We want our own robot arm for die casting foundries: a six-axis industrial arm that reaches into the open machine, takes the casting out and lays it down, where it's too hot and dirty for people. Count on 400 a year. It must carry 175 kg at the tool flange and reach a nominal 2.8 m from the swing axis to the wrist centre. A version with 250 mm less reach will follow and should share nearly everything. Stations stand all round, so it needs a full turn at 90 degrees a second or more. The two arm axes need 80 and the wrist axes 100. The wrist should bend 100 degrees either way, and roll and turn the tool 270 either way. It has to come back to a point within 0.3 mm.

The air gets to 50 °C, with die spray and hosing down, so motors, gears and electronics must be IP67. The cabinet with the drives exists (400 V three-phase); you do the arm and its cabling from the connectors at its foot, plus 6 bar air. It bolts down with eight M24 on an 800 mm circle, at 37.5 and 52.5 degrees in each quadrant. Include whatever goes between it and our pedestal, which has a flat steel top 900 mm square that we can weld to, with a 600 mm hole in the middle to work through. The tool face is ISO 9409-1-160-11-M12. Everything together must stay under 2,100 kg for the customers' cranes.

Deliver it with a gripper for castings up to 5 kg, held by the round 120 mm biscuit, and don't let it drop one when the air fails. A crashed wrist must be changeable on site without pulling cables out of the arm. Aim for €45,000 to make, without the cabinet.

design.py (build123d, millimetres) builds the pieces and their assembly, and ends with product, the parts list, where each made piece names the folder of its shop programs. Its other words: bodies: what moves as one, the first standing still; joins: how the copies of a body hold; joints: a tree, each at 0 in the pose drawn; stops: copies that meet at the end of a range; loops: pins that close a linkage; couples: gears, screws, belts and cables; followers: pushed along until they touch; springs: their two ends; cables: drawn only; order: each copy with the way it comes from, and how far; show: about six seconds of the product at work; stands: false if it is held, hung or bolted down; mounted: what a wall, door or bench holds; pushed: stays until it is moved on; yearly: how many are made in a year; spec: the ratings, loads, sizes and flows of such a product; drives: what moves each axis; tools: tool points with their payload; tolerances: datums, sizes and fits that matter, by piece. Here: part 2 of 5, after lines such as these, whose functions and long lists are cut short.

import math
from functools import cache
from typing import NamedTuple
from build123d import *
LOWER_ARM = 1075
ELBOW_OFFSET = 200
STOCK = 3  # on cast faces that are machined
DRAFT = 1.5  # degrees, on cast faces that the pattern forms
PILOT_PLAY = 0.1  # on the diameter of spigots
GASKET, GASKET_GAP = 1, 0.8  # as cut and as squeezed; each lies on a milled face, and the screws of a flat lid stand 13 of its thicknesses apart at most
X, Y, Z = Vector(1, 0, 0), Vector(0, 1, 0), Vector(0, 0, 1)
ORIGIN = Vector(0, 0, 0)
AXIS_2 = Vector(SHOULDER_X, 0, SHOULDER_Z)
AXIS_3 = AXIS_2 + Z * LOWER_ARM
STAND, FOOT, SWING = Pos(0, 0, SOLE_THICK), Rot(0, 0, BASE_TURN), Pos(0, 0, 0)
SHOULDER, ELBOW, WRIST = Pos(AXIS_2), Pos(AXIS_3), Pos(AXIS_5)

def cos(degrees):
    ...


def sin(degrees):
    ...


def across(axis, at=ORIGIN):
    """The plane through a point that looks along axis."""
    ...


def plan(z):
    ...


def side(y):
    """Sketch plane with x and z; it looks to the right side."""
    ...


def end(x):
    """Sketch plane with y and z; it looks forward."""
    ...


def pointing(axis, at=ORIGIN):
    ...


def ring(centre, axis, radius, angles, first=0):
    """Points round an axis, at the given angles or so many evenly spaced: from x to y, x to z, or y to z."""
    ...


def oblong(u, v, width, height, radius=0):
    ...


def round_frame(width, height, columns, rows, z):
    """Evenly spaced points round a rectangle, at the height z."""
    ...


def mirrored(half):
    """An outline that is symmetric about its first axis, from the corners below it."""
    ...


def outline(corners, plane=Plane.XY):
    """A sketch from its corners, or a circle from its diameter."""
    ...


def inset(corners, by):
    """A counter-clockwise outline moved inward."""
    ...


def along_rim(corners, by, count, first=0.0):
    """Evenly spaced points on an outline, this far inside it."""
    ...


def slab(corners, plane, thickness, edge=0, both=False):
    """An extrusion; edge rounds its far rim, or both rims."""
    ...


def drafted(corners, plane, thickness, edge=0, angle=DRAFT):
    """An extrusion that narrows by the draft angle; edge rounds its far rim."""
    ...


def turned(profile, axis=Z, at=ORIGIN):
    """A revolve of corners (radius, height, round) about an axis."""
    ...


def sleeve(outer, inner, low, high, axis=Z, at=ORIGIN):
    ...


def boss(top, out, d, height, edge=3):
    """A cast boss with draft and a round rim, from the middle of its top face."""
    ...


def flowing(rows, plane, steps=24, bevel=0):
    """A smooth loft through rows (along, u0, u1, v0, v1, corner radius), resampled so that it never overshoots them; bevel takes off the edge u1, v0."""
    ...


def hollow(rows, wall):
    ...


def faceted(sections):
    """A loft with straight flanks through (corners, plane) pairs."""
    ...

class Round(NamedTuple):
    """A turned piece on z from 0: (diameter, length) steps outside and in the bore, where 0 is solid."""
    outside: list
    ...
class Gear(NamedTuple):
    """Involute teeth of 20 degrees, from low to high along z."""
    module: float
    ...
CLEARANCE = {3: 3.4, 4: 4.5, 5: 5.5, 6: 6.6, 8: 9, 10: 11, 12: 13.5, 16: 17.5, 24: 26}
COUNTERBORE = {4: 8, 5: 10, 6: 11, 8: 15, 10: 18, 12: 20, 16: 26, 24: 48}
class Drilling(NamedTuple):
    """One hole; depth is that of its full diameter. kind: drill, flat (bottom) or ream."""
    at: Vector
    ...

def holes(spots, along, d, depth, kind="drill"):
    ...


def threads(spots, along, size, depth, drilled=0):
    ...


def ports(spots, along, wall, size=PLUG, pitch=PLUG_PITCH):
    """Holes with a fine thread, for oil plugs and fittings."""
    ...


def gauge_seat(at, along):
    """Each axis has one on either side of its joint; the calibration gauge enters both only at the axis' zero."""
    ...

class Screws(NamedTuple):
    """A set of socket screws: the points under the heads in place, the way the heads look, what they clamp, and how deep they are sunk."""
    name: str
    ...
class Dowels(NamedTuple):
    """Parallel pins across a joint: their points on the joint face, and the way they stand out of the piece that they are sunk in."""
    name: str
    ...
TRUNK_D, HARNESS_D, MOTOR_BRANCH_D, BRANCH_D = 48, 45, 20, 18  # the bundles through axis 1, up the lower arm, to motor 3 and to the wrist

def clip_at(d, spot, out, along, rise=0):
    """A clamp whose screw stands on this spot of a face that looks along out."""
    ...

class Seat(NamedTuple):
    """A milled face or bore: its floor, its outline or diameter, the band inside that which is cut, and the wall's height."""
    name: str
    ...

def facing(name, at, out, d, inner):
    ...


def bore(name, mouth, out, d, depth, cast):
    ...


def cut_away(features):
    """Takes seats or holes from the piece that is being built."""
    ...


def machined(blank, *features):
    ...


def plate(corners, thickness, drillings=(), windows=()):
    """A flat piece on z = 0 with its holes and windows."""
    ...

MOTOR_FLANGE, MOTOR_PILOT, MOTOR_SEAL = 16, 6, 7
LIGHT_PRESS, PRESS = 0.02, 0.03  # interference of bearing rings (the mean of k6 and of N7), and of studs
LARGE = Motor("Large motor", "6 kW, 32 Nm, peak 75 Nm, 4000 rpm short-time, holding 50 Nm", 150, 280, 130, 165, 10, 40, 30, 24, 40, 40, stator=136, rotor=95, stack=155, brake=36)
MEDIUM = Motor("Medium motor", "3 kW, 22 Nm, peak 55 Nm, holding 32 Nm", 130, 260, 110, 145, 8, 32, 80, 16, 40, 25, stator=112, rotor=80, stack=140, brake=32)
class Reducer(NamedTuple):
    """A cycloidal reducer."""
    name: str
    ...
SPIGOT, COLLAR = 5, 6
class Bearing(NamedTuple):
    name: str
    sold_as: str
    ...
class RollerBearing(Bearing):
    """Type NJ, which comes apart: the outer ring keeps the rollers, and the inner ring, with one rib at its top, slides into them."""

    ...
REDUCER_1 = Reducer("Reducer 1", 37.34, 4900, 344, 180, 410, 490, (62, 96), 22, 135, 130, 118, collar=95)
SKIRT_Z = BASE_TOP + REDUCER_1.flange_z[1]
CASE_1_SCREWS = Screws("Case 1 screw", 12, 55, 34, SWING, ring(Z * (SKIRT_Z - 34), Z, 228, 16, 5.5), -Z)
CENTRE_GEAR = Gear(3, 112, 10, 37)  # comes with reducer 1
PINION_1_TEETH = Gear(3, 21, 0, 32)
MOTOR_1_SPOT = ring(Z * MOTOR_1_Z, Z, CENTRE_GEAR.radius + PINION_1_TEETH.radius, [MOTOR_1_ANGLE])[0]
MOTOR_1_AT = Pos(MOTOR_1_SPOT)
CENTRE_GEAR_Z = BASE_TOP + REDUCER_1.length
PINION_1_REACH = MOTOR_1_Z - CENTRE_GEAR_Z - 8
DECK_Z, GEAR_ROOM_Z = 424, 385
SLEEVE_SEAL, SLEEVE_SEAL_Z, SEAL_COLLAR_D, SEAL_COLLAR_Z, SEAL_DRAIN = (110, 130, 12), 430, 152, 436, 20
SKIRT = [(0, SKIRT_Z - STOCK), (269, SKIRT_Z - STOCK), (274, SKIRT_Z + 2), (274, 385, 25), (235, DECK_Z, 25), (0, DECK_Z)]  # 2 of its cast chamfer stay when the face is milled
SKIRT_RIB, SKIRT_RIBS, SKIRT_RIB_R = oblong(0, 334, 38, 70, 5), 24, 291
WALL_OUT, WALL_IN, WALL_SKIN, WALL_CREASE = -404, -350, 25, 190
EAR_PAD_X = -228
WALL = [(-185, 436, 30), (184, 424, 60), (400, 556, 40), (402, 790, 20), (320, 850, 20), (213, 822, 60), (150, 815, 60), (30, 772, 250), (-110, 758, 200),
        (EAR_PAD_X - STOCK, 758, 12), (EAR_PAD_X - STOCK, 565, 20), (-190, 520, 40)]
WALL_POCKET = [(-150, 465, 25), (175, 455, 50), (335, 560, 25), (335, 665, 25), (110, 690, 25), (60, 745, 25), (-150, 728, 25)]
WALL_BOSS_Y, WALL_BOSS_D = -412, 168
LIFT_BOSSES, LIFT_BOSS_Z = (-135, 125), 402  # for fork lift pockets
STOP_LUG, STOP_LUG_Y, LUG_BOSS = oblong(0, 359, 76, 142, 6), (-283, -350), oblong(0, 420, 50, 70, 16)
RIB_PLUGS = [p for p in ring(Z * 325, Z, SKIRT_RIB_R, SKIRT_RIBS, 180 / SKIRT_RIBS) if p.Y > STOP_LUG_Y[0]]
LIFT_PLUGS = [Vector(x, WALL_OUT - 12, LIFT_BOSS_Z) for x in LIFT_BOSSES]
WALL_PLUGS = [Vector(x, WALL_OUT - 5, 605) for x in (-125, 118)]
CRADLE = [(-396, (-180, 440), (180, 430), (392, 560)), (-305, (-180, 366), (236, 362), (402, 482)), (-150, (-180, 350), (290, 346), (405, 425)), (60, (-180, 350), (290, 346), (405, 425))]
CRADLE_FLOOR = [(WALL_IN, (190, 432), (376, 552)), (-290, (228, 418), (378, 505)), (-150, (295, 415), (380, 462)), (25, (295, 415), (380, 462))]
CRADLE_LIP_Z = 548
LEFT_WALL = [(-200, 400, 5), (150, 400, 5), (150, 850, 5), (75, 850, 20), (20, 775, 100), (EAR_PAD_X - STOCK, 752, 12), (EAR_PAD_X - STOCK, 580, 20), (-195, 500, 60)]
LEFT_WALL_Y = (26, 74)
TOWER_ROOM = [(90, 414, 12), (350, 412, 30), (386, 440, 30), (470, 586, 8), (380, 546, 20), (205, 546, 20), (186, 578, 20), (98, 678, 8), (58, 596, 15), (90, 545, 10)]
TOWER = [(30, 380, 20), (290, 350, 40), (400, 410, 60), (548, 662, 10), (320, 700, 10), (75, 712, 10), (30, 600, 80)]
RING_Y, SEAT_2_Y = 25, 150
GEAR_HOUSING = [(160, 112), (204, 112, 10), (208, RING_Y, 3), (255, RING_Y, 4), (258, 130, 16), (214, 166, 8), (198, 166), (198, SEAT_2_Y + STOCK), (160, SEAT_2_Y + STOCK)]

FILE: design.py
STOP_RING_R, STOP_RING_ANGLES = 231, [157.5 - 15 * k for k in range(14)]  # plugged threads for extra stops
FIXED_STOPS, GAUGE_2_ANGLE = (175, -50), 58
LIFT_EYE = Vector(258, 30, 1048)
BOARD_BOX_Y, BOARD_BOX_CENTRE = 212, (205, 499)
BOARD_COVER, BOARD_ROOM, BOARD_SHEET = oblong(0, 0, 290, 140, 16), oblong(0, 0, 246, 100, 12), 4
BOARD_FACE = across(Y, Vector(BOARD_BOX_CENTRE[0], BOARD_BOX_Y, BOARD_BOX_CENTRE[1]))
BOARD_COVER_AT = BOARD_FACE.offset(GASKET_GAP).location
BOARD_COVER_SCREWS = Screws("Board cover screw", 6, 16, BOARD_SHEET + GASKET_GAP, BOARD_COVER_AT, [*round_frame(250, 120, 6, 2, BOARD_SHEET), *round_frame(268, 40, 2, 2, BOARD_SHEET)], Z)

HUB_Y = -20  # the lower arm's face on reducer 2
REDUCER_2 = Reducer("Reducer 2", 241, 7000, 256, 90, 326, 400, (170, 195), 18, 199, 44, 82)
REDUCER_2_AT = pointing(Y, AXIS_2 + Y * HUB_Y)
MOTOR_PLATE_Y = HUB_Y + REDUCER_2.length
MOTOR_PLATE_THICK, MOTOR_PLATE_D = 28, 298
CASE_2_SCREWS = Screws("Case 2 screw", 12, 50, 25, SHOULDER, ring(Y * (SEAT_2_Y + 25), Y, 183, 24, 7.5), Y)
CLUSTER_2 = [(105, a) for a in (-18, 0, 18)] + [(72, a) for a in (-13, 13)]
CARRIER_2_SCREWS = Screws("Carrier 2 screw", 16, 200, 175, SHOULDER, [ring(Y * (HUB_Y + 175), Y, r, [c + a])[0] for c in (10, 130, 250) for r, a in CLUSTER_2], Y, 22)
MOTOR_PLATE_AT = pointing(Y, AXIS_2 + Y * MOTOR_PLATE_Y)
MOTOR_PLATE_SCREWS = Screws("Motor plate screw", 8, 25, 12, MOTOR_PLATE_AT, ring(Z * 12, Z, 138, 6), Z, 16)
MOTOR_2_AT = MOTOR_PLATE_AT * Pos(0, 0, MOTOR_PLATE_THICK) * Rot(0, 0, 90)
MOTOR_1_SCREWS, MOTOR_2_SCREWS = LARGE.screws("Motor 1 screw", MOTOR_1_AT), LARGE.screws("Motor 2 screw", MOTOR_2_AT)
SHOULDER_BEARING = Bearing("Shoulder bearing", "sealed spherical roller bearing BS2-2211-2RS, 55 x 100 x 31", 55, 100, 31)
SHOULDER_BEARING_Y = -352
FLOAT = 1  # either way, of the outer rings that face a reducer's bearings

BALANCER_Y, BALANCER_SLOPE, BALANCER_ANCHOR, BALANCER_CRANK = -165, 10.5, 620, 132
BALANCER_WAY = Vector(cos(BALANCER_SLOPE), 0, sin(BALANCER_SLOPE))
PIVOT = AXIS_2 - BALANCER_WAY * BALANCER_ANCHOR + Y * BALANCER_Y
CRANK_PIN = AXIS_2 - BALANCER_WAY * BALANCER_CRANK + Y * BALANCER_Y
EAR_GAP, EAR_THICK, EAR_FOOT, EAR_SCREW_SPAN = 182, 60, 28, 140
EAR_REACH = round(EAR_PAD_X - PIVOT.X, 1)
EARS = [pointing(way, PIVOT + way * EAR_GAP) for way in (-Y, Y)]
EAR_SCREWS = Screws("Ear screw", 16, 55, EAR_FOOT, Pos(PIVOT), [Vector(EAR_REACH - EAR_FOOT, y * (EAR_GAP + EAR_THICK / 2), z * EAR_SCREW_SPAN / 2) for y in (-1, 1) for z in (-1, 1)], -X)

BOARD_ROOM_DEPTH = 158
# A transit closes the board room's back: its screws squeeze split rubber round each lead and into a drilled hole
TRANSIT_D, TRANSIT_SQUEEZE, TRANSIT_THICK, TRANSIT_CENTRE = 70, 2, 20, Vector(140, BOARD_BOX_Y - BOARD_ROOM_DEPTH, 495)
TRANSIT_AT = pointing(-Y, TRANSIT_CENTRE)
TRANSIT_HOLES = [hole for d, radius, count, first in ((5, 25, 6, 0), (4, 25, 6, 30), (8, 8, 2, 0)) for hole in holes(ring(ORIGIN, Z, radius, count, first), Z, d, TRANSIT_THICK)]
# The harness is clamped over the cable sleeve and on the deck, and loops from there to the lower arm's foot
SLEEVE_CLIP_Z = 458
SLEEVE_CLIP, DECK_CLIP = clip_at(TRUNK_D, (32, LEFT_WALL_Y[0], SLEEVE_CLIP_Z), -Y, Z), clip_at(HARNESS_D, (170, -112, DECK_Z), Z, X)
LUG_THICK, FRAME_BOND_AT = 1, Pos(95, -150, DECK_Z)  # an earth lead bridges the bearings between frame and lower arm


def bond_screw(place):
    return Screws("Bond screw", 6, 10, LUG_THICK, place, [Z * LUG_THICK], Z)


BATTERY_AT = BOARD_FACE.location * Pos(60, 0, -BOARD_ROOM_DEPTH) * Rot(0, 0, 90)
BATTERY_SCREWS = Screws("Battery screw", 5, 12, 3, BATTERY_AT, [Vector(0, y, 3) for y in (-44, 44)], Z)

DAMPER, DAMPER_THICK = (44, 28), 30
DAMPERS_2 = [Plane(ring(AXIS_2 + Y * (RING_Y - 15), Y, STOP_RING_R, [a])[0], x_dir=ring(ORIGIN, Y, 1, [a])[0], z_dir=ring(ORIGIN, Y, 1, [a + turn])[0]).location for a, turn in zip(FIXED_STOPS, (-90, 90))]
DAMPER_2_SCREWS = [Screws("Damper 2 screw", 6, 16, 5, at, [Z * 5], Z, DAMPER_THICK - 5) for at in DAMPERS_2]

CLAMP_HEIGHT, CLAMP_FOOT, CLAMP_SPAN, BRACKET_SHEET = 60, 10, 124, 6
FRAME_BRACKET_AT = pointing(-Y, Vector(-42, WALL_OUT - 3, 693)) * Rot(0, 0, -6)
FRAME_BRACKET = [(-25, -75, 5), (25, -75, 5), (25, -10), (85, -10, 5), (85, 50, 5), (25, 50), (25, 75, 5), (-25, 75, 5)]
FRAME_BRACKET_SCREWS = Screws("Frame bracket screw", 8, 20, BRACKET_SHEET, FRAME_BRACKET_AT, [Vector(62, y, BRACKET_SHEET) for y in (4, 36)], Z)

FRAME_DRAINS = [Vector(x, y, DECK_Z + 25) for x, y in ((-138, -284), (-70, -312), (70, -312), (180, -270), (285, -150), (282, -76))]
FRAME_PLUGS = ring(Z * 366, Z, 274, [165, 60])  # fill and level of gear case 1
STOP_RING_SPOTS = ring(AXIS_2 + Y * RING_Y, Y, STOP_RING_R, STOP_RING_ANGLES)
STOP_RING_HOLES = threads(STOP_RING_SPOTS, Y, 12, 20, 135)
FRAME_SEATS = [
    facing("Reducer 1 face", Z * SKIRT_Z, -Z, 556, 396),
    bore("Reducer 1 pilot", Z * SKIRT_Z, -Z, REDUCER_1.body + PILOT_PLAY, 42, 404),
    Seat("Motor 1 face", across(Z, MOTOR_1_SPOT), oblong(0, 0, 164, 164, 10), 46),
    bore("Motor 1 pilot", MOTOR_1_SPOT, Z, LARGE.pilot + PILOT_PLAY, MOTOR_PILOT + 1, 90),
    bore("Sleeve seal seat", Z * GEAR_ROOM_Z, -Z, SLEEVE_SEAL[1], SLEEVE_SEAL_Z - GEAR_ROOM_Z, 116),
    Seat("Reducer 2 face", across(Y, AXIS_2 + Y * SEAT_2_Y), REDUCER_2.flange + 3, 44, 17),
    bore("Reducer 2 pilot", AXIS_2 + Y * SEAT_2_Y, Y, REDUCER_2.body + PILOT_PLAY, 40, 320),
    Seat("Board cover face", BOARD_FACE, inset(BOARD_COVER, -2), 28),
    Seat("Left ear pad", across(Y, Vector(EAR_PAD_X - 12, LEFT_WALL_Y[0] - 1, PIVOT.Z)), oblong(0, 0, 24, 230, 10), 12, 50),
    facing("Shoulder boss face", AXIS_2 + Y * WALL_BOSS_Y, -Y, 130, 84),
    bore("Shoulder bearing seat", AXIS_2 + Y * WALL_BOSS_Y, -Y, SHOULDER_BEARING.outer, SHOULDER_BEARING_Y + FLOAT - WALL_BOSS_Y, 90),
    Seat("Right ear pad", across(-Y, Vector(EAR_PAD_X - 12, WALL_IN + 1, PIVOT.Z)), oblong(0, 0, 24, 230, 10), 12, 56),
]
FRAME_HOLES = [
    *holes(FRAME_DRAINS, -Z, 11, 110), *STOP_RING_HOLES,
    *CASE_1_SCREWS.tapped(), *MOTOR_1_SCREWS.tapped(SWING), *CASE_2_SCREWS.tapped(SWING, 42), *EAR_SCREWS.tapped(SWING), *BOARD_COVER_SCREWS.tapped(SWING),
    *FRAME_BRACKET_SCREWS.tapped(SWING), *BATTERY_SCREWS.tapped(SWING), *(hole for screws in DAMPER_2_SCREWS for hole in screws.tapped(SWING)),
    *threads(LIFT_PLUGS, Y, 20, 32), *threads(WALL_PLUGS, Y, 12, 16), *(hole for p in RIB_PLUGS for hole in threads([p], -Vector(p.X, p.Y).normalized(), 12, 16)),
    *(hole for screws in (SLEEVE_CLIP.screw(), DECK_CLIP.screw(), bond_screw(FRAME_BOND_AT)) for hole in screws.tapped(SWING)), *holes([TRANSIT_CENTRE + Y], -Y, TRANSIT_D, 32),
    gauge_seat((0, WALL_OUT + 6, LUG_BOSS[0][1]), Z), gauge_seat(ring(AXIS_2 + Y * 45, Y, 256, [GAUGE_2_ANGLE])[0], -ring(ORIGIN, Y, 1, [GAUGE_2_ANGLE])[0]),
    *threads([(x, WALL_OUT, 577) for x in (-30, -4)], Y, 8, 12), *threads([(x, WALL_OUT - 12, LIFT_BOSS_Z) for x in (-13, 13)], Y, 6, 12),
    *(hole for p in FRAME_PLUGS for hole in ports([p], -Vector(p.X, p.Y).normalized(), 34)),
]


def right_wall():
    with BuildPart() as wall:
        extrude(outline(WALL, side(WALL_IN)), WALL_IN - WALL_OUT + 5, dir=-Y)
        extrude(outline([(-300, WALL_OUT), (WALL_CREASE, WALL_OUT, 150), (420, WALL_OUT + 24), (420, -450), (-300, -450)], plan(400)), 500, dir=Z, mode=Mode.SUBTRACT)
        fillet([e for e in wall.edges() if e.bounding_box().max.Y < WALL_IN - 20 and e.bounding_box().size.Z < 300], 11)
    return wall.part

@cache
def frame_casting():
    pin = CRANK_PIN - Y * BALANCER_Y
    with BuildPart() as frame:
        add(faceted([([(*rear, 14), (*front, 60), (*lip, 25), (lip[0], 620), (rear[0], 620)], side(y)) for y, rear, front, lip in CRADLE]))
        add(faceted([([(-300, front[1]), (*front, 50), (*lip, 15), (lip[0], 700), (-300, 700)], side(y)) for y, front, lip in CRADLE_FLOOR]), mode=Mode.SUBTRACT)
        extrude(outline([(-200, 440), (200, 440), (300, CRADLE_LIP_Z), (450, CRADLE_LIP_Z), (450, 700), (-200, 700)], side(70)), 70 - WALL_IN + 4, dir=-Y, mode=Mode.SUBTRACT)
        add(right_wall())
        add(slab(WALL_POCKET, side(WALL_IN + 5), WALL_IN + 5 - WALL_OUT - WALL_SKIN - 6, 8), mode=Mode.SUBTRACT)
        add([turned(SKIRT), slab(LEFT_WALL, side(LEFT_WALL_Y[1]), LEFT_WALL_Y[1] - LEFT_WALL_Y[0], 4, both=True), slab(TOWER, side(142), 142 - RING_Y - 3, 8, both=True),
             slab(BOARD_COVER, BOARD_FACE.offset(-90), 90 + STOCK)])
        add(sleeve(430, 0, 0, 200, Y, AXIS_2), mode=Mode.SUBTRACT)
        add([turned(GEAR_HOUSING, Y, AXIS_2), slab(oblong(0, 0, 160, 160, 24), across(Z, MOTOR_1_SPOT).offset(-115), 115 + STOCK),
             turned([(0, 346), (WALL_BOSS_D / 2 + 4, 346, 3), (WALL_BOSS_D / 2, 406, 12), (62, 408), (60, STOCK - WALL_BOSS_Y), (0, STOCK - WALL_BOSS_Y)], -Y, AXIS_2),
             *(slab(SKIRT_RIB, end(260), SKIRT_RIB_R - 260, 3).rotate(Axis.Z, 360 * (k + 0.5) / SKIRT_RIBS) for k in range(SKIRT_RIBS))])
        # Stop pads, lifting eye, access boss, fork lift bosses, stop lug, plug bosses and bracket pad.
        add([*(slab(oblong(0, math.copysign(7, Plane(at).y_dir.Y), DAMPER[0] + 2, DAMPER[1] + 16, 4), Plane(at).offset(-45), 45) for at in DAMPERS_2),
             slab([(LIFT_EYE.X - 55, 990), (LIFT_EYE.X + 62, 1015), (LIFT_EYE.X + 34, 1088, 33), (LIFT_EYE.X - 36, 1088, 33)], side(LIFT_EYE.Y + 42), 42, 5, both=True),
             boss(pin + Y * (WALL_OUT - 4), -Y, 112, 50, 6), *(slab(oblong(x, LIFT_BOSS_Z + 16, 50, 84, 16), side(-300), -300 - WALL_OUT + 12, 4) for x in LIFT_BOSSES),
             slab(STOP_LUG, side(STOP_LUG_Y[0]), STOP_LUG_Y[0] - STOP_LUG_Y[1], 3), slab(LUG_BOSS, side(-300), -300 - WALL_OUT + 12, 4), *(boss(p, -Y, 34, 12) for p in WALL_PLUGS), slab(oblong(28, 20, 110, 56, 8), Plane(FRAME_BRACKET_AT).offset(-10), 10)])
        add([turned([(0, 280), (202, 280), (202, 346), (244, 346, 12), (244, GEAR_ROOM_Z, 24), (0, GEAR_ROOM_Z)]), sleeve(116, 0, 370, 440), sleeve(90, 0, CENTRE_GEAR_Z + 4, 460, Z, Vector(MOTOR_1_SPOT.X, MOTOR_1_SPOT.Y)),
             sleeve(90, 0, 340, 420, -Y, AXIS_2), sleeve(84, 0, 340, 420, -Y, pin), sleeve(36, 0, -10, 60, Y, LIFT_EYE)], mode=Mode.SUBTRACT)
        add([slab(BOARD_ROOM, BOARD_FACE.offset(10), -10 - BOARD_ROOM_DEPTH, 8), slab(oblong(-25, 500, 170, 150, 40), side(100), 100), slab(TOWER_ROOM, side(116), 60)], mode=Mode.SUBTRACT)
        add(sleeve(SEAL_COLLAR_D, 116, DECK_Z - 4, SEAL_COLLAR_Z))
        add(slab(oblong(0, -20, SEAL_COLLAR_D, SEAL_DRAIN), plan(SLEEVE_SEAL_Z - 2), 10), mode=Mode.SUBTRACT)
        add(slab(oblong(32, SLEEVE_CLIP_Z, 76, 28, 8), side(LEFT_WALL_Y[0] + 22), 22))
    return frame.part


def make_frame():
    return machined(frame_casting(), FRAME_SEATS, FRAME_HOLES)


def make_centre_gear():
    with BuildPart() as gear:
        steps = [(REDUCER_1.centre + 8, COLLAR), (REDUCER_1.centre - 0.1, 33), (150, 11), (CENTRE_GEAR.tip, CENTRE_GEAR.high - CENTRE_GEAR.low)]
        add(Round(steps, [(116, sum(length for _, length in steps))], 0).body().moved(Pos(0, 0, REDUCER_1.collar - REDUCER_1.length)))
        add(CENTRE_GEAR.gaps(), mode=Mode.SUBTRACT)
    return gear.part


def pinion_blank(teeth, m, reach, journal=0):
    """A journal if it has one, teeth, a neck for the hob to run out in, and the shank for the motor's shaft."""
    neck = min(m.nose - 8, math.floor(teeth.tip - 4.5 * teeth.module))
    free = reach - m.nose_length - teeth.high
    shank = [(neck, free), (m.shank, m.socket_depth - 2)] if neck > m.socket + 2 else [(m.shank, free + m.socket_depth)]
    return Round([*[(journal, teeth.low)] * bool(journal), (teeth.tip, teeth.high - teeth.low), *shank], chamfer=0.5)


def toothed(blank, teeth, drillings=(), key=None):
    with BuildPart() as gear:
        add(blank.body())
        add(teeth.gaps(), mode=Mode.SUBTRACT)
        if drillings:
            cut_away(drillings)
        if key:
            add(key.way(blank.length) if blank.inside and blank.inside[0][0] == key.shaft else key.body(), mode=Mode.SUBTRACT)
    return gear.part


PINION_1 = pinion_blank(PINION_1_TEETH, LARGE, PINION_1_REACH)


def make_pinion_1():
    return toothed(PINION_1, PINION_1_TEETH, key=LARGE.key(PINION_1_REACH))


MOTOR_PLATE = Round([(REDUCER_2.output + PILOT_PLAY, 1.5), (MOTOR_PLATE_D, MOTOR_PLATE_THICK)], [(90, MOTOR_PLATE_THICK + 1.5 - 7), (LARGE.pilot + PILOT_PLAY, 7)], 0.5)
MOTOR_PLATE_PLUGS = ring(Z * MOTOR_PLATE_THICK, Z, 106, [90, 270])
MOTOR_PLATE_HOLES = MOTOR_PLATE_SCREWS.clear() + MOTOR_2_SCREWS.tapped(MOTOR_PLATE_AT, 32) + ports(MOTOR_PLATE_PLUGS, -Z, MOTOR_PLATE_THICK)


def make_motor_plate():
    return machined(MOTOR_PLATE.body().moved(Pos(0, 0, -1.5)), MOTOR_PLATE_HOLES)


SHAFT_SEAT_Y = -336  # the lower arm's face for the shoulder shaft
SHOULDER_SHAFT = Round([(60 + 2 * PRESS, 58), (68, SHAFT_SEAT_Y - SHOULDER_BEARING_Y), (SHOULDER_BEARING.journal, SHOULDER_BEARING.width)])
SHOULDER_WASHER = Round([(68, 6)], [(CLEARANCE[12], 6)], 0.5)
CAP_DEPTH = SHOULDER_BEARING_Y - SHOULDER_BEARING.width - FLOAT - WALL_BOSS_Y
SHOULDER_CAP = Round([(SHOULDER_BEARING.outer + 2 * PRESS, CAP_DEPTH), (84, 2)], [(86, CAP_DEPTH - 7), (0, 9)])
SHOULDER_SHAFT_AT = pointing(-Y, AXIS_2 + Y * (SHAFT_SEAT_Y + 58))
SHOULDER_SCREW = Screws("Shoulder screw", 12, 25, SHOULDER_WASHER.length, SHOULDER, [Y * (SHOULDER_BEARING_Y - SHOULDER_BEARING.width - 6)], -Y)


def make_shoulder_shaft():
    return machined(SHOULDER_SHAFT.body(), SHOULDER_SCREW.tapped(SHOULDER_SHAFT_AT))


def make_shoulder_washer():
    return machined(SHOULDER_WASHER.body())


def make_shoulder_cap():
    return machined(SHOULDER_CAP.body())


def make_damper():
    return machined(slab(oblong(0, 0, *DAMPER, 3), plan(0), DAMPER_THICK, 2), DAMPER_2_SCREWS[0].clear())


# ---------------------------------------------------------------- Lower arm, about axis 2
# Rows: height, back, front, right, left, corner radius.
ARM_ROWS = [(-148, -48, 60, -330, -26, 24), (-118, -100, 122, -332, -25, 24), (-65, -138, 166, -333, -24, 24), (0, -150, 190, -333, -24, 24), (60, -130, 206, -334, -24, 24),
            (120, -72, 216, -337, -24, 24), (185, -36, 220, -346, -25, 24), (280, -27, 219, -370, -36, 24), (375, -51, 205, -392, -64, 24), (480, -86, 187, -402, -116, 24),
            (590, -122, 174, -404, -165, 24), (700, -147, 171, -404, -195, 24), (805, -164, 174, -404, -202, 24), (920, -183, 182, -404, -205, 24), (975, -185, 187, -402, -205, 24),
            (1040, -181, 191, -360, -205, 22), (1090, -150, 160, -329, -205, 18), (1135, -106, 112, -313, -205, 14)]
ARM_BEVEL = 76  # along the front edge of its right side
ARM_WALL, ARM_ROOM_TOP = 15, 965
HEAD_Y, HEAD_OUT_Y, HEAD_D, DISH_Y, DISH_D = -265, -320, 286, -297, 264
NOTCH_R, NOTCH_ANGLE = 205, 42  # room for the arm housing and its stop lug
ROD_SLOT = 42
# Its front wall ends above the axis. Below that, and below the balancer's pin, the foot is a fork with round cheeks.
FOOT_STEP, FOOT_R, FOOT_FORK_Y = 60, 128, (-46, -302)
FOOT_FRONT = [(260, FOOT_STEP), (FOOT_R, FOOT_STEP, 6), (FOOT_R, -FOOT_R, FOOT_R - 1), (-150, -FOOT_R), (-150, -170), (260, -170)]
# The left cheek carries the drive's torque: it blends into the hub, and its wall is thicker up to CHEEK_TOP
HUB_R, HUB_BLEND, CHEEK_WALL, CHEEK_CORNER, CHEEK_TOP, FOOT_SPLIT_Y = 142, 45, 28, 20, 185, -100
LEFT_FOOT_FRONT = [FOOT_FRONT[0], (HUB_R, FOOT_STEP, HUB_BLEND), (HUB_R, 0), (0, -FOOT_R), *FOOT_FRONT[3:]]
FOOT_FORK = [(-220, -24), (-220, -170), (150, -170), (150, 20), (-108, 20), (-108, -24)]
ARM_SEAM = 2  # the parting seam down its back stands so high
ELBOW_SPOT = Z * LOWER_ARM
PIN_SPOT = CRANK_PIN - AXIS_2
PIN_SEAT_Y, PIN_END_Y = -262, BALANCER_Y + 24
ARM_PLUGS = [(-69, 811), (95, 811), (-52, 510), (112, 510)]
ARM_PAD_Y = -409
OVAL_PAD, OVAL_PADS, OVAL_PAD_SPAN = (28, 56), [Vector(x, ARM_PAD_Y + 1, 872) for x in (-38, 64)], 26  # for a cable guard
ARM_BRACKET_AT = pointing(-Y, AXIS_2 + Vector(13, ARM_PAD_Y, ARM_PLUGS[0][1]))
ARM_BRACKET_SCREWS = Screws("Arm bracket screw", 12, 25, BRACKET_SHEET, ARM_BRACKET_AT, [Vector(x, 0, BRACKET_SHEET) for x in (-82, 82)], Z)

REDUCER_3 = Reducer("Reducer 3", 201, 4800, 250, 90, 280, 336, (60, 85), 16, 150, 44, 48)
REDUCER_3_AT = pointing(Y, AXIS_3 + Y * HEAD_Y)
CLUSTER = [(116, a) for a in (-30, -18, -6, 6, 18, 30)] + [(95, a) for a in (-21, -7, 7, 21)] + [(74, 0)]
CARRIER_3_SCREWS = Screws("Carrier 3 screw", 12, 45, 24, ELBOW, [ring(Y * (HEAD_Y - 24), Y, r - 2, [c + a])[0] for c in (30, 150, 270) for r, a in CLUSTER], -Y, 9)
DAMPERS_3 = [Plane(ring(AXIS_3 + Y * -232, Y, 226, [a])[0], x_dir=Y, z_dir=ring(ORIGIN, Y, 1, [a + turn])[0]).location for a, turn in ((270 + NOTCH_ANGLE, 90), (270 - NOTCH_ANGLE, -90))]
DAMPER_3_SCREWS = [Screws("Damper 3 screw", 6, 16, 5, at, [Z * 5], Z, DAMPER_THICK - 5) for at in DAMPERS_3]
BUFFER_AT = pointing(-X, AXIS_2 + Vector(-189, -313, 944))
BUFFER_SCREW = Screws("Buffer screw", 6, 16, 5, BUFFER_AT, [Z * 5], Z, 7)
ROD_BEARING = Bearing("Rod bearing", "sealed spherical roller bearing BS2-2208-2RS, 40 x 80 x 28", 40, 80, 28)
PIN_SCREW = Screws("Rod pin screw", 16, 180, PIN_END_Y + 16 - PIN_SEAT_Y + 4, SHOULDER, [Vector(PIN_SPOT.X, PIN_SEAT_Y - 4, PIN_SPOT.Z)], -Y)
# The harness enters through the fork, is held by a clamp bush in an eye on the back wall, and leaves by a clamp in the dish
FOOT_BUSH_D, FOOT_BUSH_LENGTH, FOOT_BUSH_SPOT, FOOT_EYE_D = 64, 30, Vector(32, -160, 330), 88
FOOT_BUSH_AT = SHOULDER * Pos(FOOT_BUSH_SPOT)
DISH_SPOTS = ring(AXIS_3 + Y * DISH_Y, Y, 85, (210, 330))
DISH_CLIP, ARM_BOND_AT = clip_at(HARNESS_D, DISH_SPOTS[0], -Y, -ring(ORIGIN, Y, 1, [60])[0]), pointing(-Y, DISH_SPOTS[1]) * Rot(0, 0, 150)
STOP_LUG_2 = (101, 72.5, 44)

ARM_SEATS = [
    facing("Reducer 2 face", Y * HUB_Y, Y, 310, 80),
    bore("Reducer 2 pilot", Y * HUB_Y, Y, REDUCER_2.spigot + PILOT_PLAY, SPIGOT + 1, 84),
    facing("Reducer 3 face", ELBOW_SPOT + Y * HEAD_Y, Y, 276, 80),
    bore("Reducer 3 pilot", ELBOW_SPOT + Y * HEAD_Y, Y, REDUCER_3.spigot + PILOT_PLAY, SPIGOT + 1, 84),
    facing("Shaft face", Y * SHAFT_SEAT_Y, -Y, 116, 50),
    bore("Shaft seat", Y * SHAFT_SEAT_Y, -Y, 60, 60, 54),
    facing("Pin head face", Vector(PIN_SPOT.X, PIN_SEAT_Y + 1, PIN_SPOT.Z), -Y, 66, 0),
]
PIN_LINE = lambda y: [Vector(PIN_SPOT.X, y, PIN_SPOT.Z)]
ARM_LEFT_BOSSES = [Vector(x, y, z) for (x, z), y in zip(ARM_PLUGS, (-194, -194, -114, -114))]
ARM_THROUGH = threads([(x, ARM_PAD_Y, z) for x, z in ARM_PLUGS], Y, 12, 35, 50) + threads(ARM_LEFT_BOSSES, -Y, 12, 46, 52)
SPACER_FACE = holes(PIN_LINE(PIN_END_Y - STOCK), Y, 49.8, STOCK, "flat")  # cut through the pin's bore, from the same zero as the face under its head
ARM_HOLES = [
    *ARM_THROUGH, *SPACER_FACE, *CARRIER_2_SCREWS.tapped(), *CARRIER_3_SCREWS.clear(SHOULDER), *BUFFER_SCREW.tapped(SHOULDER),
    *(hole for screws in DAMPER_3_SCREWS for hole in screws.tapped(SHOULDER)),
    *holes(PIN_LINE(PIN_SEAT_Y), Y, 50, BALANCER_Y - 20 - PIN_SEAT_Y, "ream"), *holes(PIN_LINE(PIN_END_Y), Y, ROD_BEARING.d, 17, "ream"), *PIN_SCREW.tapped(),
    *holes([FOOT_BUSH_SPOT], Z, FOOT_BUSH_D, FOOT_BUSH_LENGTH + 2), *threads([p + Z * way * OVAL_PAD_SPAN / 2 for p in OVAL_PADS for way in (-1, 1)], Y, 8, 10),
    *DISH_CLIP.screw().tapped(SHOULDER), *bond_screw(ARM_BOND_AT).tapped(SHOULDER),
    gauge_seat(ring(ORIGIN, Y, 247, [GAUGE_2_ANGLE])[0], -ring(ORIGIN, Y, 1, [GAUGE_2_ANGLE])[0]), gauge_seat(ELBOW_SPOT + Vector(0, -280, HEAD_D / 2), -Z),
]


def notch(grown=0):
    """What the head of the lower arm leaves free on its left side."""
    with BuildPart() as room:
        tip, reach = LOWER_ARM - grown / sin(NOTCH_ANGLE), 400
        extrude(outline([(0, tip), (reach * sin(NOTCH_ANGLE), tip - reach * cos(NOTCH_ANGLE)), (300, 1300), (-300, 1300), (-reach * sin(NOTCH_ANGLE), tip - reach * cos(NOTCH_ANGLE))],
                        side(HEAD_Y - 2 - 2 * grown)), 150, dir=Y)
        add(sleeve(2 * (NOTCH_R + grown), 0, HEAD_Y - 2 - 2 * grown, HEAD_Y + 148 - 2 * grown, Y, ELBOW_SPOT))
    return room.part


@cache
def lower_arm_casting():
    pin = Vector(PIN_SPOT.X, 0, PIN_SPOT.Z)
    room_rows = hollow([*ARM_ROWS[3:14], (ARM_ROOM_TOP, *ARM_ROWS[13][1:])], ARM_WALL + 1)
    cheek_rows = [(*row[:4], row[4] + ARM_WALL + 1 - CHEEK_WALL, CHEEK_CORNER) for row in room_rows if row[0] <= CHEEK_TOP]
    seam_rows = [(z, back - ARM_SEAM, back + 8, (right + left) / 2 - 3, (right + left) / 2 + 3, 2) for z, back, _, right, left, _ in ARM_ROWS[7:14]]
    with BuildPart() as arm:
        add(flowing(ARM_ROWS, plan, 26, ARM_BEVEL))
        add(notch(), mode=Mode.SUBTRACT)
        with BuildPart(mode=Mode.SUBTRACT):
            add(flowing(cheek_rows + room_rows[len(cheek_rows):], plan, 20, ARM_BEVEL - 6))
            add(notch(ARM_WALL + 1), mode=Mode.SUBTRACT)
        add([slab(LEFT_FOOT_FRONT, side(0), -FOOT_SPLIT_Y), slab(FOOT_FRONT, side(FOOT_SPLIT_Y), 260),
             slab(FOOT_FORK, side(FOOT_FORK_Y[0]), FOOT_FORK_Y[0] - FOOT_FORK_Y[1])], mode=Mode.SUBTRACT)
        add(flowing(seam_rows, plan, 12))
        add(turned([(0, HEAD_OUT_Y), (HEAD_D / 2, HEAD_OUT_Y, 6), (HEAD_D / 2, HEAD_Y - 1), (135, HEAD_Y - 1), (135, HEAD_Y + STOCK), (0, HEAD_Y + STOCK)], Y, ELBOW_SPOT))
        add(turned([(0, DISH_Y), (DISH_D / 2 - 2, DISH_Y, 4), (DISH_D / 2 + 4, -410), (0, -410)], Y, ELBOW_SPOT), mode=Mode.SUBTRACT)
        add([turned([(0, -56), (128, -56, 8), (HUB_R, -30), (HUB_R, HUB_Y + STOCK), (0, HUB_Y + STOCK)], Y),
             turned([(0, -272), (48, -272, 8), (58, -324), (54, SHAFT_SEAT_Y - STOCK), (0, SHAFT_SEAT_Y - STOCK)], Y),
             turned([(0, -331), (55, -331, 8), (55, BALANCER_Y - ROD_SLOT - 4, 8), (0, BALANCER_Y - ROD_SLOT - 4)], Y, pin),
             turned([(0, -34), (30, -34, 8), (38, BALANCER_Y + ROD_SLOT + 4, 4), (0, BALANCER_Y + ROD_SLOT + 4)], Y, pin)])
        add(slab([(-70, 28, 20), (-210, 150, 5), (-210, -170, 5), (10, -170, 5), (10, -75, 20), (-62, -62, 20)], side(BALANCER_Y + ROD_SLOT), 2 * ROD_SLOT), mode=Mode.SUBTRACT)
        add([sleeve(66, 0, BALANCER_Y - ROD_SLOT - 8, BALANCER_Y - 24, Y, pin), turned([(0, PIN_END_Y - STOCK), (23, PIN_END_Y - STOCK), (25, PIN_END_Y + 2), (33, PIN_END_Y + 5), (33, -115), (0, -115)], Y, pin)])
        add(turned([(0, -340), (38, -340), (36, PIN_SEAT_Y + 1 - STOCK, 3), (0, PIN_SEAT_Y + 1 - STOCK)], Y, pin), mode=Mode.SUBTRACT)
        stop_lug = [(p.X, p.Z) for r, angles in ((210, STOP_LUG_2), (254, STOP_LUG_2[::-1])) for p in ring(ORIGIN, Y, r / cos(0 if r > 250 else 6), angles)]
        add([slab(stop_lug, side(RING_Y - 6), RING_Y - 6 + 42), slab(oblong(0, 0, 56, 60, 8), Plane(SHOULDER.inverse() * BUFFER_AT).offset(-16), 16),
             *(boss(Vector(x, ARM_PAD_Y, z), -Y, 32, 30) for x, z in ARM_PLUGS), *(boss(p, Y, 34, 26) for p in ARM_LEFT_BOSSES),
             *(slab(oblong(0, 0, *OVAL_PAD, OVAL_PAD[0] / 2 - 1), across(-Y, p).offset(-12), 12, 2) for p in OVAL_PADS),
             slab(mirrored([(-62, -FOOT_EYE_D / 2), (FOOT_EYE_D / 2, -FOOT_EYE_D / 2, FOOT_EYE_D / 2 - 1)]), across(Z, FOOT_BUSH_SPOT), FOOT_BUSH_LENGTH, 4, both=True)])
        add([sleeve(84, 0, -310, -250, Y, ELBOW_SPOT), sleeve(84, 0, -70, 0, Y), sleeve(54, 0, -345, -260, Y), sleeve(FOOT_BUSH_D - 2 * STOCK - 2, 0, -5, FOOT_BUSH_LENGTH + 5, Z, FOOT_BUSH_SPOT),
             slab(oblong(18, 650, 50, 84, 22), side(-150), 70)], mode=Mode.SUBTRACT)
    return arm.part


def make_lower_arm():
    return machined(lower_arm_casting(), ARM_SEATS, ARM_HOLES)


def make_foot_bush():
    return Round([(FOOT_BUSH_D + 2 * TRANSIT_SQUEEZE, FOOT_BUSH_LENGTH)], [(HARNESS_D, FOOT_BUSH_LENGTH)], 2).body()


def make_bond_lug():
    with BuildPart() as lug:
        add([slab(oblong(4, 0, 20, 12, 5), plan(0), LUG_THICK), sleeve(6, 0, 9, 19, X, Z * 3.2)])
        add([sleeve(6.4, 0, -1, 2), sleeve(4, 0, 11, 20, X, Z * 3.2)], mode=Mode.SUBTRACT)
    return lug.part


def make_buffer():
    return machined(slab(oblong(0, 0, 50, 54, 6), plan(0), 12, 3), BUFFER_SCREW.clear())


PIN_SHOULDER = BALANCER_Y - ROD_BEARING.width / 2
ROD_PIN = Round([(60, 8), (49.95, PIN_SHOULDER - PIN_SEAT_Y), (ROD_BEARING.d - 0.02, PIN_END_Y + 15 - PIN_SHOULDER)], [(COUNTERBORE[16], 4), (CLEARANCE[16], PIN_END_Y + 19 - PIN_SEAT_Y)])
ROD_PIN_AT = pointing(Y, Vector(CRANK_PIN.X, PIN_SEAT_Y - 8, CRANK_PIN.Z))
ROD_SPACER = Round([(49, PIN_END_Y - PIN_SHOULDER - ROD_BEARING.width)], [(40.2, PIN_END_Y - PIN_SHOULDER - ROD_BEARING.width)], 0.5)


def make_rod_pin():
    return machined(ROD_PIN.body())


def make_rod_spacer():
    return machined(ROD_SPACER.body())


# ---------------------------------------------------------------- Balancer, along x from its pivot
BALANCER = Pos(PIVOT) * Rot(0, -BALANCER_SLOPE, 0)
EYE_X = BALANCER_ANCHOR - BALANCER_CRANK
BARREL_BACK, BARREL_FRONT, BARREL_NOSE, BARREL_BORE, SPRING_SEAT = -135, 384, 408, 290, 362
# Outside, wire, active coils, free length: together 34 kN with the arm upright and 52 kN at full stroke
# They are coiled hot from 51CrV4, tempered to 1600 MPa, set and shot peened, and see 770 MPa at full stroke. Their ends are ground,
# and the middle one is wound left-handed; steps on piston and barrel centre them.
SPRINGS = OUTER_SPRING, MIDDLE_SPRING, INNER_SPRING = (278, 30, 7.5, 724), (208, 22, 10.5, 754), (154, 18, 13.5, 681)
SPRING_GRADE = "51CrV4, 1600 MPa"
SPRING_STEP = 6
SPRING_BORES = [outside - 2 * wire for outside, wire, _, _ in SPRINGS]
SPRING_RECESS = [(SPRING_BORES[2] / 2 - 2, SPRING_SEAT), (SPRING_BORES[2] / 2 - 1.5, SPRING_SEAT + 2 * SPRING_STEP),
                 *((SPRINGS[k][0] / 2 + out, SPRING_SEAT + (k - down) * SPRING_STEP) for k in (2, 1) for out, down in ((1, 0), (1.5, 1)))]
BARREL = [(BARREL_BORE / 2, BARREL_BACK - STOCK), (184, BARREL_BACK - STOCK, 2), (184, -106, 5), (160, -96, 10), (160, BARREL_FRONT - 8, 30), (84, BARREL_FRONT + 2, 10), (78, BARREL_NOSE + STOCK, 3),
          (38, BARREL_NOSE + STOCK), (38, SPRING_SEAT), *SPRING_RECESS, (BARREL_BORE / 2, SPRING_SEAT, 4)]
TRUNNION_FACE, TRUNNION_DEPTH = 178, 34
END_COVER_SCREWS = Screws("End cover screw", 12, 40, 20, BALANCER, ring(X * (BARREL_BACK - 20), X, 167, [c + a for c in (45, 135, 225, 315) for a in (-11, 0, 11)]), -X, 7)
GUIDE_PAD_X = -172
GUIDE_SCREWS = Screws("Guide flange screw", 8, 25, 12, BALANCER, ring(X * (GUIDE_PAD_X - 12), X, 72, 4, 45), -X)
CLAMP_RING_D, CLAMP_RING_BORE, CLAMP_RING_SHEET = 140, 73, 4
CLAMP_RING_SCREWS = Screws("Clamp ring screw", 6, 16, CLAMP_RING_SHEET, BALANCER, ring(X * (BARREL_NOSE + CLAMP_RING_SHEET), X, 58, 4, 45), X)
CLAMP_RING_AT = BALANCER * pointing(X, X * BARREL_NOSE)
ROD_D, ROD_BORE, ROD_BACK, ROD_FRONT, PISTON_THICK = 70, 46, -128, 424, 22
GUIDE_RING, WIPER = Round([(84 - 0.1, 28)], [(ROD_D + 0.15, 28)]), (ROD_D, 84, 8)
NOSE_PLUGS, BARREL_DRAIN = ring(X * (BARREL_FRONT - 1), X, 98, 4), Vector(-121, 0, -190)  # it breathes and drains at its lowest point
BARREL_SEATS = [
    facing("Cover face", X * BARREL_BACK, -X, 376, 280),
    bore("Cover pilot", X * BARREL_BACK, -X, BARREL_BORE + 4 + PILOT_PLAY, 6, BARREL_BORE),
    facing("Nose face", X * BARREL_NOSE, X, 162, 70),
    bore("Guide ring seat", X * BARREL_NOSE, X, WIPER[1], GUIDE_RING.length + WIPER[2], 76),
    *(facing(f"{name} trunnion face", way * TRUNNION_FACE, way, 112, 0) for name, way in (("Left", Y), ("Right", -Y))),
]
NOSE_HOLES = threads([p + X * 4 for p in NOSE_PLUGS], -X, 12, 23, 28)
BARREL_HOLES = [*NOSE_HOLES, *holes([BARREL_DRAIN], Z, 8, 50), *END_COVER_SCREWS.tapped(), *CLAMP_RING_SCREWS.tapped(), *(Drilling(way * TRUNNION_FACE, -way, 50, 42, "ream") for way in (Y, -Y))]


@cache
def barrel_casting():
    with BuildPart() as barrel:
        add(turned(BARREL, X))
        add([*(boss(way * (TRUNNION_FACE + STOCK), way, 104, 50 + STOCK, 6) for way in (Y, -Y)), boss(BARREL_DRAIN, -Z, 22, 14)])
        add(slab([(100, 150), (190, 150), (158, 181, 14), (132, 181, 14)], side(10), 20, 3, both=True))
        add([sleeve(BARREL_BORE, 0, -100, 100, X), sleeve(12, 0, -15, 15, Y, Vector(145, 0, 168))], mode=Mode.SUBTRACT)
    return barrel.part


def make_balancer_barrel():
    return machined(barrel_casting(), BARREL_SEATS, BARREL_HOLES)


END_COVER = [(47, BARREL_BACK - 12), (120, BARREL_BACK - 4, 10), (130, BARREL_BACK + 4 + STOCK), (150, BARREL_BACK + 4 + STOCK), (150.5, BARREL_BACK + STOCK), (184, BARREL_BACK + STOCK),
             (183, -158, 5), (150, -160, 20), (96, -168, 10), (92, GUIDE_PAD_X - STOCK, 2), (46, GUIDE_PAD_X - STOCK)]
END_COVER_SEATS = [
    Seat("Spigot face", across(X, X * (BARREL_BACK + 4)), 308, 32),
    Seat("Joint face", across(X, X * BARREL_BACK), 376, (376 - BARREL_BORE - 4) / 2, 8),
    facing("Guide flange face", X * GUIDE_PAD_X, -X, 190, 86),
    bore("Guide flange pilot", X * GUIDE_PAD_X, -X, 98 + PILOT_PLAY, 28, 92),
]
# The guide flange's threads run through: long screws in them push the piston off the cover while the eye is pinned
END_COVER_HOLES = END_COVER_SCREWS.clear() + [hole._replace(tap_depth=31) for hole in GUIDE_SCREWS.tapped(drilled=36)]


def end_cover_casting():
    return machined(turned(END_COVER, X))


def make_end_cover():
    return machined(end_cover_casting(), END_COVER_SEATS, END_COVER_HOLES)


GUIDE_FLANGE = Round([(92, 8), (172, 12), (98, 36)], [(0, 16), (38, 40)])
GUIDE_FLANGE_AT = BALANCER * pointing(X, X * (GUIDE_PAD_X - 20))
# The rod is carried at both ends: in front by the guide ring, and under the piston by a greased bush that slides on the guide tube,
# 180 from its root at most. The piston sinks 0.2, and it and the outer spring stay 4 or more clear of the cast bore
GUIDE_TUBE_D, GUIDE_BUSH_SEAT = 40, 52

GUIDE_TUBE = Round([(38 + 2 * PRESS, 40), (GUIDE_TUBE_D, 200)], [(24, 240)])
GUIDE_BUSH = Round([(GUIDE_BUSH_SEAT + 2 * PRESS, 36)], [(GUIDE_TUBE_D + 0.2, 36)])
GUIDE_TUBE_AT = GUIDE_FLANGE_AT * Pos(0, 0, 16)
ROD_THREAD, ROD_PITCH, ROD_THREAD_LENGTH, EYE_THREAD, EYE_PITCH, EYE_THREAD_DEPTH = 64, 2, 36.5, 50, 1.5, 46
PISTON_LENGTH = PISTON_THICK + len(SPRINGS) * SPRING_STEP
PISTON = Round([(OUTER_SPRING[0], PISTON_THICK), *((d - 2, SPRING_STEP) for d in SPRING_BORES)], [(ROD_THREAD + 0.5, 2), (ROD_THREAD, PISTON_LENGTH - 7), (ROD_THREAD + 0.5, 5)], 1.4)
ROD = Round([(ROD_THREAD, PISTON_LENGTH), (ROD_D, ROD_FRONT - ROD_BACK - PISTON_LENGTH)],
            [(GUIDE_BUSH_SEAT, GUIDE_BUSH.length), (ROD_BORE, ROD_FRONT - ROD_BACK - GUIDE_BUSH.length - 52), (EYE_THREAD, 47), (EYE_THREAD + 0.5, 5)], 1.2)
ROD_AT = BALANCER * pointing(X, X * ROD_BACK)
SPRING_FITTED = SPRING_SEAT - ROD_BACK - PISTON_THICK
SPRING_PLACES = [ROD_AT * Pos(0, 0, PISTON_THICK + k * SPRING_STEP) for k in range(len(SPRINGS))]
EYE_R, EYE_WIDTH, EYE_NECK, EYE_SHANK = 54, 36, 62, 40
EYE_SHOULDER = ROD_FRONT - EYE_X
EYE_SEAT_DEPTH = (EYE_WIDTH + ROD_BEARING.width) / 2
EYE_AT = BALANCER * pointing(X, X * EYE_X)
TRUNNION_BEARING = Bearing("Trunnion bearing", "needle bearing NA6908 C3, 40 x 62 x 40", 40, 62, 40)
TRUNNION = Round([(50 + 2 * PRESS, TRUNNION_DEPTH - 1), (54, EAR_GAP - TRUNNION_FACE), (TRUNNION_BEARING.journal, TRUNNION_BEARING.width)])
THRUST_WASHER = Round([(90, EAR_GAP - TRUNNION_FACE - 0.2)], [(54.2, EAR_GAP - TRUNNION_FACE - 0.2)], 0.4)  # the ears are set to it before they are tightened
TRUNNIONS = [pointing(way, PIVOT + way * (TRUNNION_FACE - TRUNNION_DEPTH + 1)) for way in (-Y, Y)]


def make_guide_flange():
    return machined(GUIDE_FLANGE.body(), GUIDE_SCREWS.clear(GUIDE_FLANGE_AT))


def make_guide_tube():
    return machined(GUIDE_TUBE.body())


def make_guide_bush():
    return machined(GUIDE_BUSH.body())


def make_guide_ring():
    return machined(GUIDE_RING.body())


def make_clamp_ring():
    return plate(CLAMP_RING_D, CLAMP_RING_SHEET, CLAMP_RING_SCREWS.clear(CLAMP_RING_AT), [CLAMP_RING_BORE])


def make_piston_rod():
    return machined(ROD.body())


def make_piston():
    return machined(PISTON.body())


def make_outer_spring():
    return machined(sleeve(OUTER_SPRING[0], OUTER_SPRING[0] - 2 * OUTER_SPRING[1], 0, SPRING_FITTED))


def make_middle_spring():
    return machined(sleeve(MIDDLE_SPRING[0], MIDDLE_SPRING[0] - 2 * MIDDLE_SPRING[1], 0, SPRING_FITTED))


def make_inner_spring():
    return machined(sleeve(INNER_SPRING[0], INNER_SPRING[0] - 2 * INNER_SPRING[1], 0, SPRING_FITTED))


def rod_eye_body(stock):
    """The eye as cast, or without stock with its shank turned."""
    shank, tip = Round([(EYE_THREAD + 2 * stock, EYE_SHANK)], chamfer=1.2).contour()[:2], EYE_SHOULDER - EYE_SHANK
    with BuildPart() as eye:
        Sphere(EYE_R)
        add(turned([(0, tip - stock), *((r, z + tip - stock / 2) for r, z in shank), (shank[-1][0], EYE_SHOULDER - 1.5 * stock), (EYE_NECK / 2, EYE_SHOULDER - stock), (EYE_NECK / 2, 0), (0, 0)]))
        add([drafted(oblong(0, 0, 120, -2 * EYE_SHOULDER - 16, 1), across(way, way * EYE_WIDTH / 2), 40, angle=-DRAFT) for way in (X, -X)], mode=Mode.SUBTRACT)
        add(sleeve(ROD_BEARING.outer - 8, 0, -30, 30, X), mode=Mode.SUBTRACT)
    return eye.part


EYE_SEAT = bore("Bearing seat", X * -EYE_WIDTH / 2, -X, ROD_BEARING.tight_seat, EYE_SEAT_DEPTH, ROD_BEARING.outer - 8)


def make_rod_eye():
    return machined(rod_eye_body(0), [EYE_SEAT])


def make_thrust_washer():
    return machined(THRUST_WASHER.body())


def make_trunnion():
    return machined(TRUNNION.body())


GREASE_NIPPLE_D = 8  # thread, major diameter
GREASE_NIPPLE_DEEP = 5.5  # length of the thread
GREASE_NIPPLE_AF = 9  # hexagon, across flats
GREASE_NIPPLE_BODY = 3  # height of the hexagon
GREASE_NIPPLE_ANGLE = 0  # the head's lean from the thread's axis
GREASE_NIPPLE_Z = 3  # height at which the head's axis leaves the thread's
GREASE_NIPPLE_OUT = 0  # along the head's axis to its foot
GREASE_NIPPLE_HEAD = 6.5  # diameter of the head's bead, which the coupler grips


def make_grease_nipple_nipple():
    lean = math.radians(GREASE_NIPPLE_ANGLE)
    along = (math.sin(lean), 0, math.cos(lean))
    with BuildPart() as nipple:
        Cylinder(GREASE_NIPPLE_D / 2, GREASE_NIPPLE_DEEP, align=(Align.CENTER, Align.CENTER, Align.MAX))
        chamfer(nipple.edges().group_by(Axis.Z)[0], 0.6)
        with BuildSketch():
            RegularPolygon(GREASE_NIPPLE_AF / 2, 6, major_radius=False, rotation=30)  # a flat faces +x
        extrude(amount=GREASE_NIPPLE_BODY)
        with BuildSketch(Plane(origin=(0, 0, GREASE_NIPPLE_Z), x_dir=(along[2], 0, -along[0]), z_dir=(0, -1, 0))):  # half the head
            f = GREASE_NIPPLE_OUT
            Polygon((0, 0), (3, 0), (3, f), (2.45, f + 1.4), (2.45, f + 2.8), (GREASE_NIPPLE_HEAD / 2, f + 3.8), (GREASE_NIPPLE_HEAD / 2, f + 4.9), (1.6, f + 7.5), (0, f + 7.5), align=None)
        revolve(axis=Axis((0, 0, GREASE_NIPPLE_Z), along))
        with Locations(Plane(origin=(0, 0, GREASE_NIPPLE_Z), x_dir=(along[2], 0, -along[0]), z_dir=along).offset(GREASE_NIPPLE_OUT + 7.5)):
            Cylinder(1, 1, mode=Mode.SUBTRACT)
            with Locations((0, 0, -0.9)):
                Sphere(0.9)  # the ball that closes it
        with Locations((0, 0, -GREASE_NIPPLE_DEEP)):
            Cylinder(1.25, GREASE_NIPPLE_DEEP + GREASE_NIPPLE_Z, align=(Align.CENTER, Align.CENTER, Align.MIN), mode=Mode.SUBTRACT)
    return nipple.part


EAR_R, EAR_HALF = 56, 88
NIPPLE_SPOT = Z * (EAR_THICK - 4)  # it greases the needle bearing from its closed side
EAR_HOLES = [Drilling(Vector(EAR_REACH - EAR_FOOT - STOCK, y * EAR_SCREW_SPAN / 2, EAR_THICK / 2), X, d, depth, kind) for y in (-1, 1) for d, depth, kind in ((28, STOCK, "flat"), (CLEARANCE[16], EAR_FOOT + STOCK + 1, "drill"))]
EAR_HOLES += ports([NIPPLE_SPOT], -Z, 12, GREASE_NIPPLE_D, 1)
EAR_SEATS = [
    Seat("Inner face", across(-Z), oblong(0, 0, 150, 200, 10), 75),
    bore("Bearing seat", ORIGIN, -Z, TRUNNION_BEARING.tight_seat, TRUNNION_BEARING.width + 1, 55),
    Seat("Foot", across(X, Vector(EAR_REACH, 0, EAR_THICK / 2)), oblong(0, 0, 200, 80, 10), 40),
]


def ear_casting():
    back = EAR_REACH - EAR_FOOT - STOCK
    with BuildPart() as ear:
        add(drafted(mirrored([(-EAR_R, -EAR_R + 2, EAR_R - 3), (back, -EAR_R + 2, 2), (back, -EAR_HALF, 6), (EAR_REACH + STOCK, -EAR_HALF, 5)]), plan(-STOCK), EAR_THICK + STOCK - 4, 1.5))
        add(turned([(20, 50), (36, 50), (32, EAR_THICK + 3, 3), (22, EAR_THICK + 3, 3)]))
        add(drafted(58, plan(-5), TRUNNION_BEARING.width + 10), mode=Mode.SUBTRACT)
    return ear.part


def make_ear():
    return machined(ear_casting(), EAR_SEATS, EAR_HOLES)


# ---------------------------------------------------------------- Arm housing and axis 4, about axis 3
TUBE_SPOT = Z * ELBOW_OFFSET
SEAT_3_Y = HEAD_Y + REDUCER_3.flange_z[1]
GEAR_CASE = [(-185, 56, 20), (150, 56, 30), (268, 104, 30), (268, 285, 60), (135, 388, 130), (-185, 388, 184)]
SPLIT_X, CASE_FLOOR_X, MOTOR_4_X, HOUSING_FRONT, CASE_RIM = -195, -150, -105, 255, 16
HOUSING_BARREL = [(0, -160), (178, -160), (178, -152, 10), (130, -122, 40), (114, -95, 40), (114, 225, 10), (108, 232), (108, HOUSING_FRONT + STOCK, 2), (0, HOUSING_FRONT + STOCK)]
BARREL_ROOM = [(0, -170), (82, -170), (82, -104), (96, -85, 10), (96, 172, 10), (87, 188), (87, 270), (0, 270)]
REDUCER_HOUSING = [(0, SEAT_3_Y - STOCK), (196, SEAT_3_Y - STOCK, 3), (196, -148, 10), (164, -132, 12), (156, -90, 25), (0, -84)]
STOP_LUG_3_ANGLE = 35
# The lug stands on a buttress as high as the lower arm allows, and a rib ties its inner edge to the ring; outlines along and across its radius.
STOP_LUG_3, STOP_LUG_3_Y = mirrored([(175, -22, 4), (250, -14, 5)]), (-150, -245)
LUG_BUTTRESS, LUG_BUTTRESS_Y = mirrored([(176, -66, 3), (186, -66, 10), (253, -22, 12)]), (-136, -196)
LUG_RIB = mirrored([(176, -62, 3), (189, -62, 6), (200, -16, 4)])
FRONT_BEARING = Bearing("Tube front bearing", "taper roller bearing 32928, 140 x 190 x 32", 140, 190, 32)
REAR_BEARING = Bearing("Tube rear bearing", "taper roller bearing 32926, 130 x 180 x 32", 130, 180, 32)
SHAFT_BEARING = RollerBearing("Countershaft bearing", "cylindrical roller bearing NJ205 C3, 25 x 52 x 15", 25, 52, 15)
TUBE_SEAL, SEAL_CONE = (160, 190, 15), 6
FRONT_BEARING_X = HOUSING_FRONT - TUBE_SEAL[2] - SEAL_CONE - FRONT_BEARING.width

# Two spur stages, 108 : 13 and 80 : 13. The shop grinds no flanks, so they are hobbed with 0.12 and 0.18 of backlash, of which the quench
# takes up to 0.07 and 0.10, and the bores are ground from the pitch circle afterwards. With a third more for uneven bearing, the last mesh
# sees 1170 MPa at rated torque and 1850 at peak, where its case bears 1500 and 2400
WHEEL_4_TEETH, COUNTER_TEETH = Gear(3, 80, 50, 96, -0.3, 0.12), Gear(3, 13, 43, 92, 0.3, 0.06)
COUNTER_WHEEL_TEETH, PINION_4_TEETH = Gear(1.5, 108, 2, 28, -0.4, 0.08), Gear(1.5, 13, 17, 45, 0.4, 0.04)
# The hollow countershaft runs in two eccentric bushes. A hexagon bar through it ties them together and stands out of the rear cover, so that
# a spanner sets both alike with the case shut: 0.005 of play a degree, down to 0.02 at the wheel's tightest spot, which leaves 3 minutes
# of arc at its slackest. A nut then clamps the rear bush to the cover with 70 Nm of friction, against 10 from the teeth
BUSH_D, BUSH_LENGTH, BUSH_WEB, BUSH_OFFSET, END_PLAY = 62, 23, 5, 0.4, 0.5
BUSH_STEM, BUSH_STEM_PITCH, BUSH_STEM_LENGTH, SETTING_BAR, SETTING_NUT_X, COUNTER_BORE = 16, 1.5, 23, 8, -265, 11.5
NEEDLES = (16, 24, 16)  # carry the free end of pinion 4 in the rear cover
COUNTER_ANGLE, MOTOR_4_ANGLE = 28, -42
COUNTER_SPOT = ring(TUBE_SPOT, X, WHEEL_4_TEETH.radius + COUNTER_TEETH.radius, [COUNTER_ANGLE])[0]
MOTOR_4_SPOT = ring(COUNTER_SPOT, X, COUNTER_WHEEL_TEETH.radius + PINION_4_TEETH.radius, [MOTOR_4_ANGLE])[0] + X * MOTOR_4_X
COUNTER_BACK_X, WHEEL_4_BACK_X, PINION_4_REACH = -245, -250, 141
BUSH_WAY = ring(ORIGIN, X, 1, [COUNTER_ANGLE + 90])[0]  # at their middle setting
BUSH_SPOT = COUNTER_SPOT - BUSH_WAY * BUSH_OFFSET
BUSHES = [Plane(AXIS_3 + BUSH_SPOT + X * mouth, x_dir=BUSH_WAY, z_dir=out).offset(-BUSH_LENGTH).location for mouth, out in ((COUNTER_BACK_X + SHAFT_BEARING.width, X), (CASE_FLOOR_X, -X))]
MOTOR_3_AT, MOTOR_4_AT = pointing(Y, AXIS_3) * Rot(0, 0, 180), pointing(X, AXIS_3 + MOTOR_4_SPOT) * Rot(0, 0, -90)
MOTOR_3_SCREWS, MOTOR_4_SCREWS = LARGE.screws("Motor 3 screw", MOTOR_3_AT), MEDIUM.screws("Motor 4 screw", MOTOR_4_AT)
CASE_3_SCREWS = Screws("Case 3 screw", 12, 45, 25, ELBOW, ring(Y * (SEAT_3_Y - 25), Y, 154, 24, 7.5), -Y)
REAR_COVER_GRIP = 22
# The cover carries 9 kN of the gears' peak load. It lies metal to metal on the housing, with anaerobic flange sealant, and its screws
# (9 kN each) hold 22 kN by friction
REAR_COVER_SCREWS = Screws("Rear cover screw", 6, 35, REAR_COVER_GRIP, ELBOW, [Vector(SPLIT_X - REAR_COVER_GRIP, p.X, p.Y) for p in along_rim(GEAR_CASE, 8, 16, 0.9)], -X, 42)
# They line up the bearings and the seal in the rear cover, which takes one in a hole and one in a slot
COVER_DOWELS = Dowels("Cover dowel", 8, 30, 15, ELBOW, [Vector(SPLIT_X, p.X, p.Y) for p in along_rim(GEAR_CASE, 8, 16, 0.4)[::8]], -X)
STOP_RING_3 = ring(Y * (SEAT_3_Y - 2 * STOCK), Y, 183, [a for a in range(60, 361, 20)])
TOP_PAD_Z, BOX_PADS = ELBOW_OFFSET + 119, (-55, 135)
BOX_BRACKETS = [ELBOW * Pos(x, 0, TOP_PAD_Z) * Rot(0, 0, 90) for x in BOX_PADS]
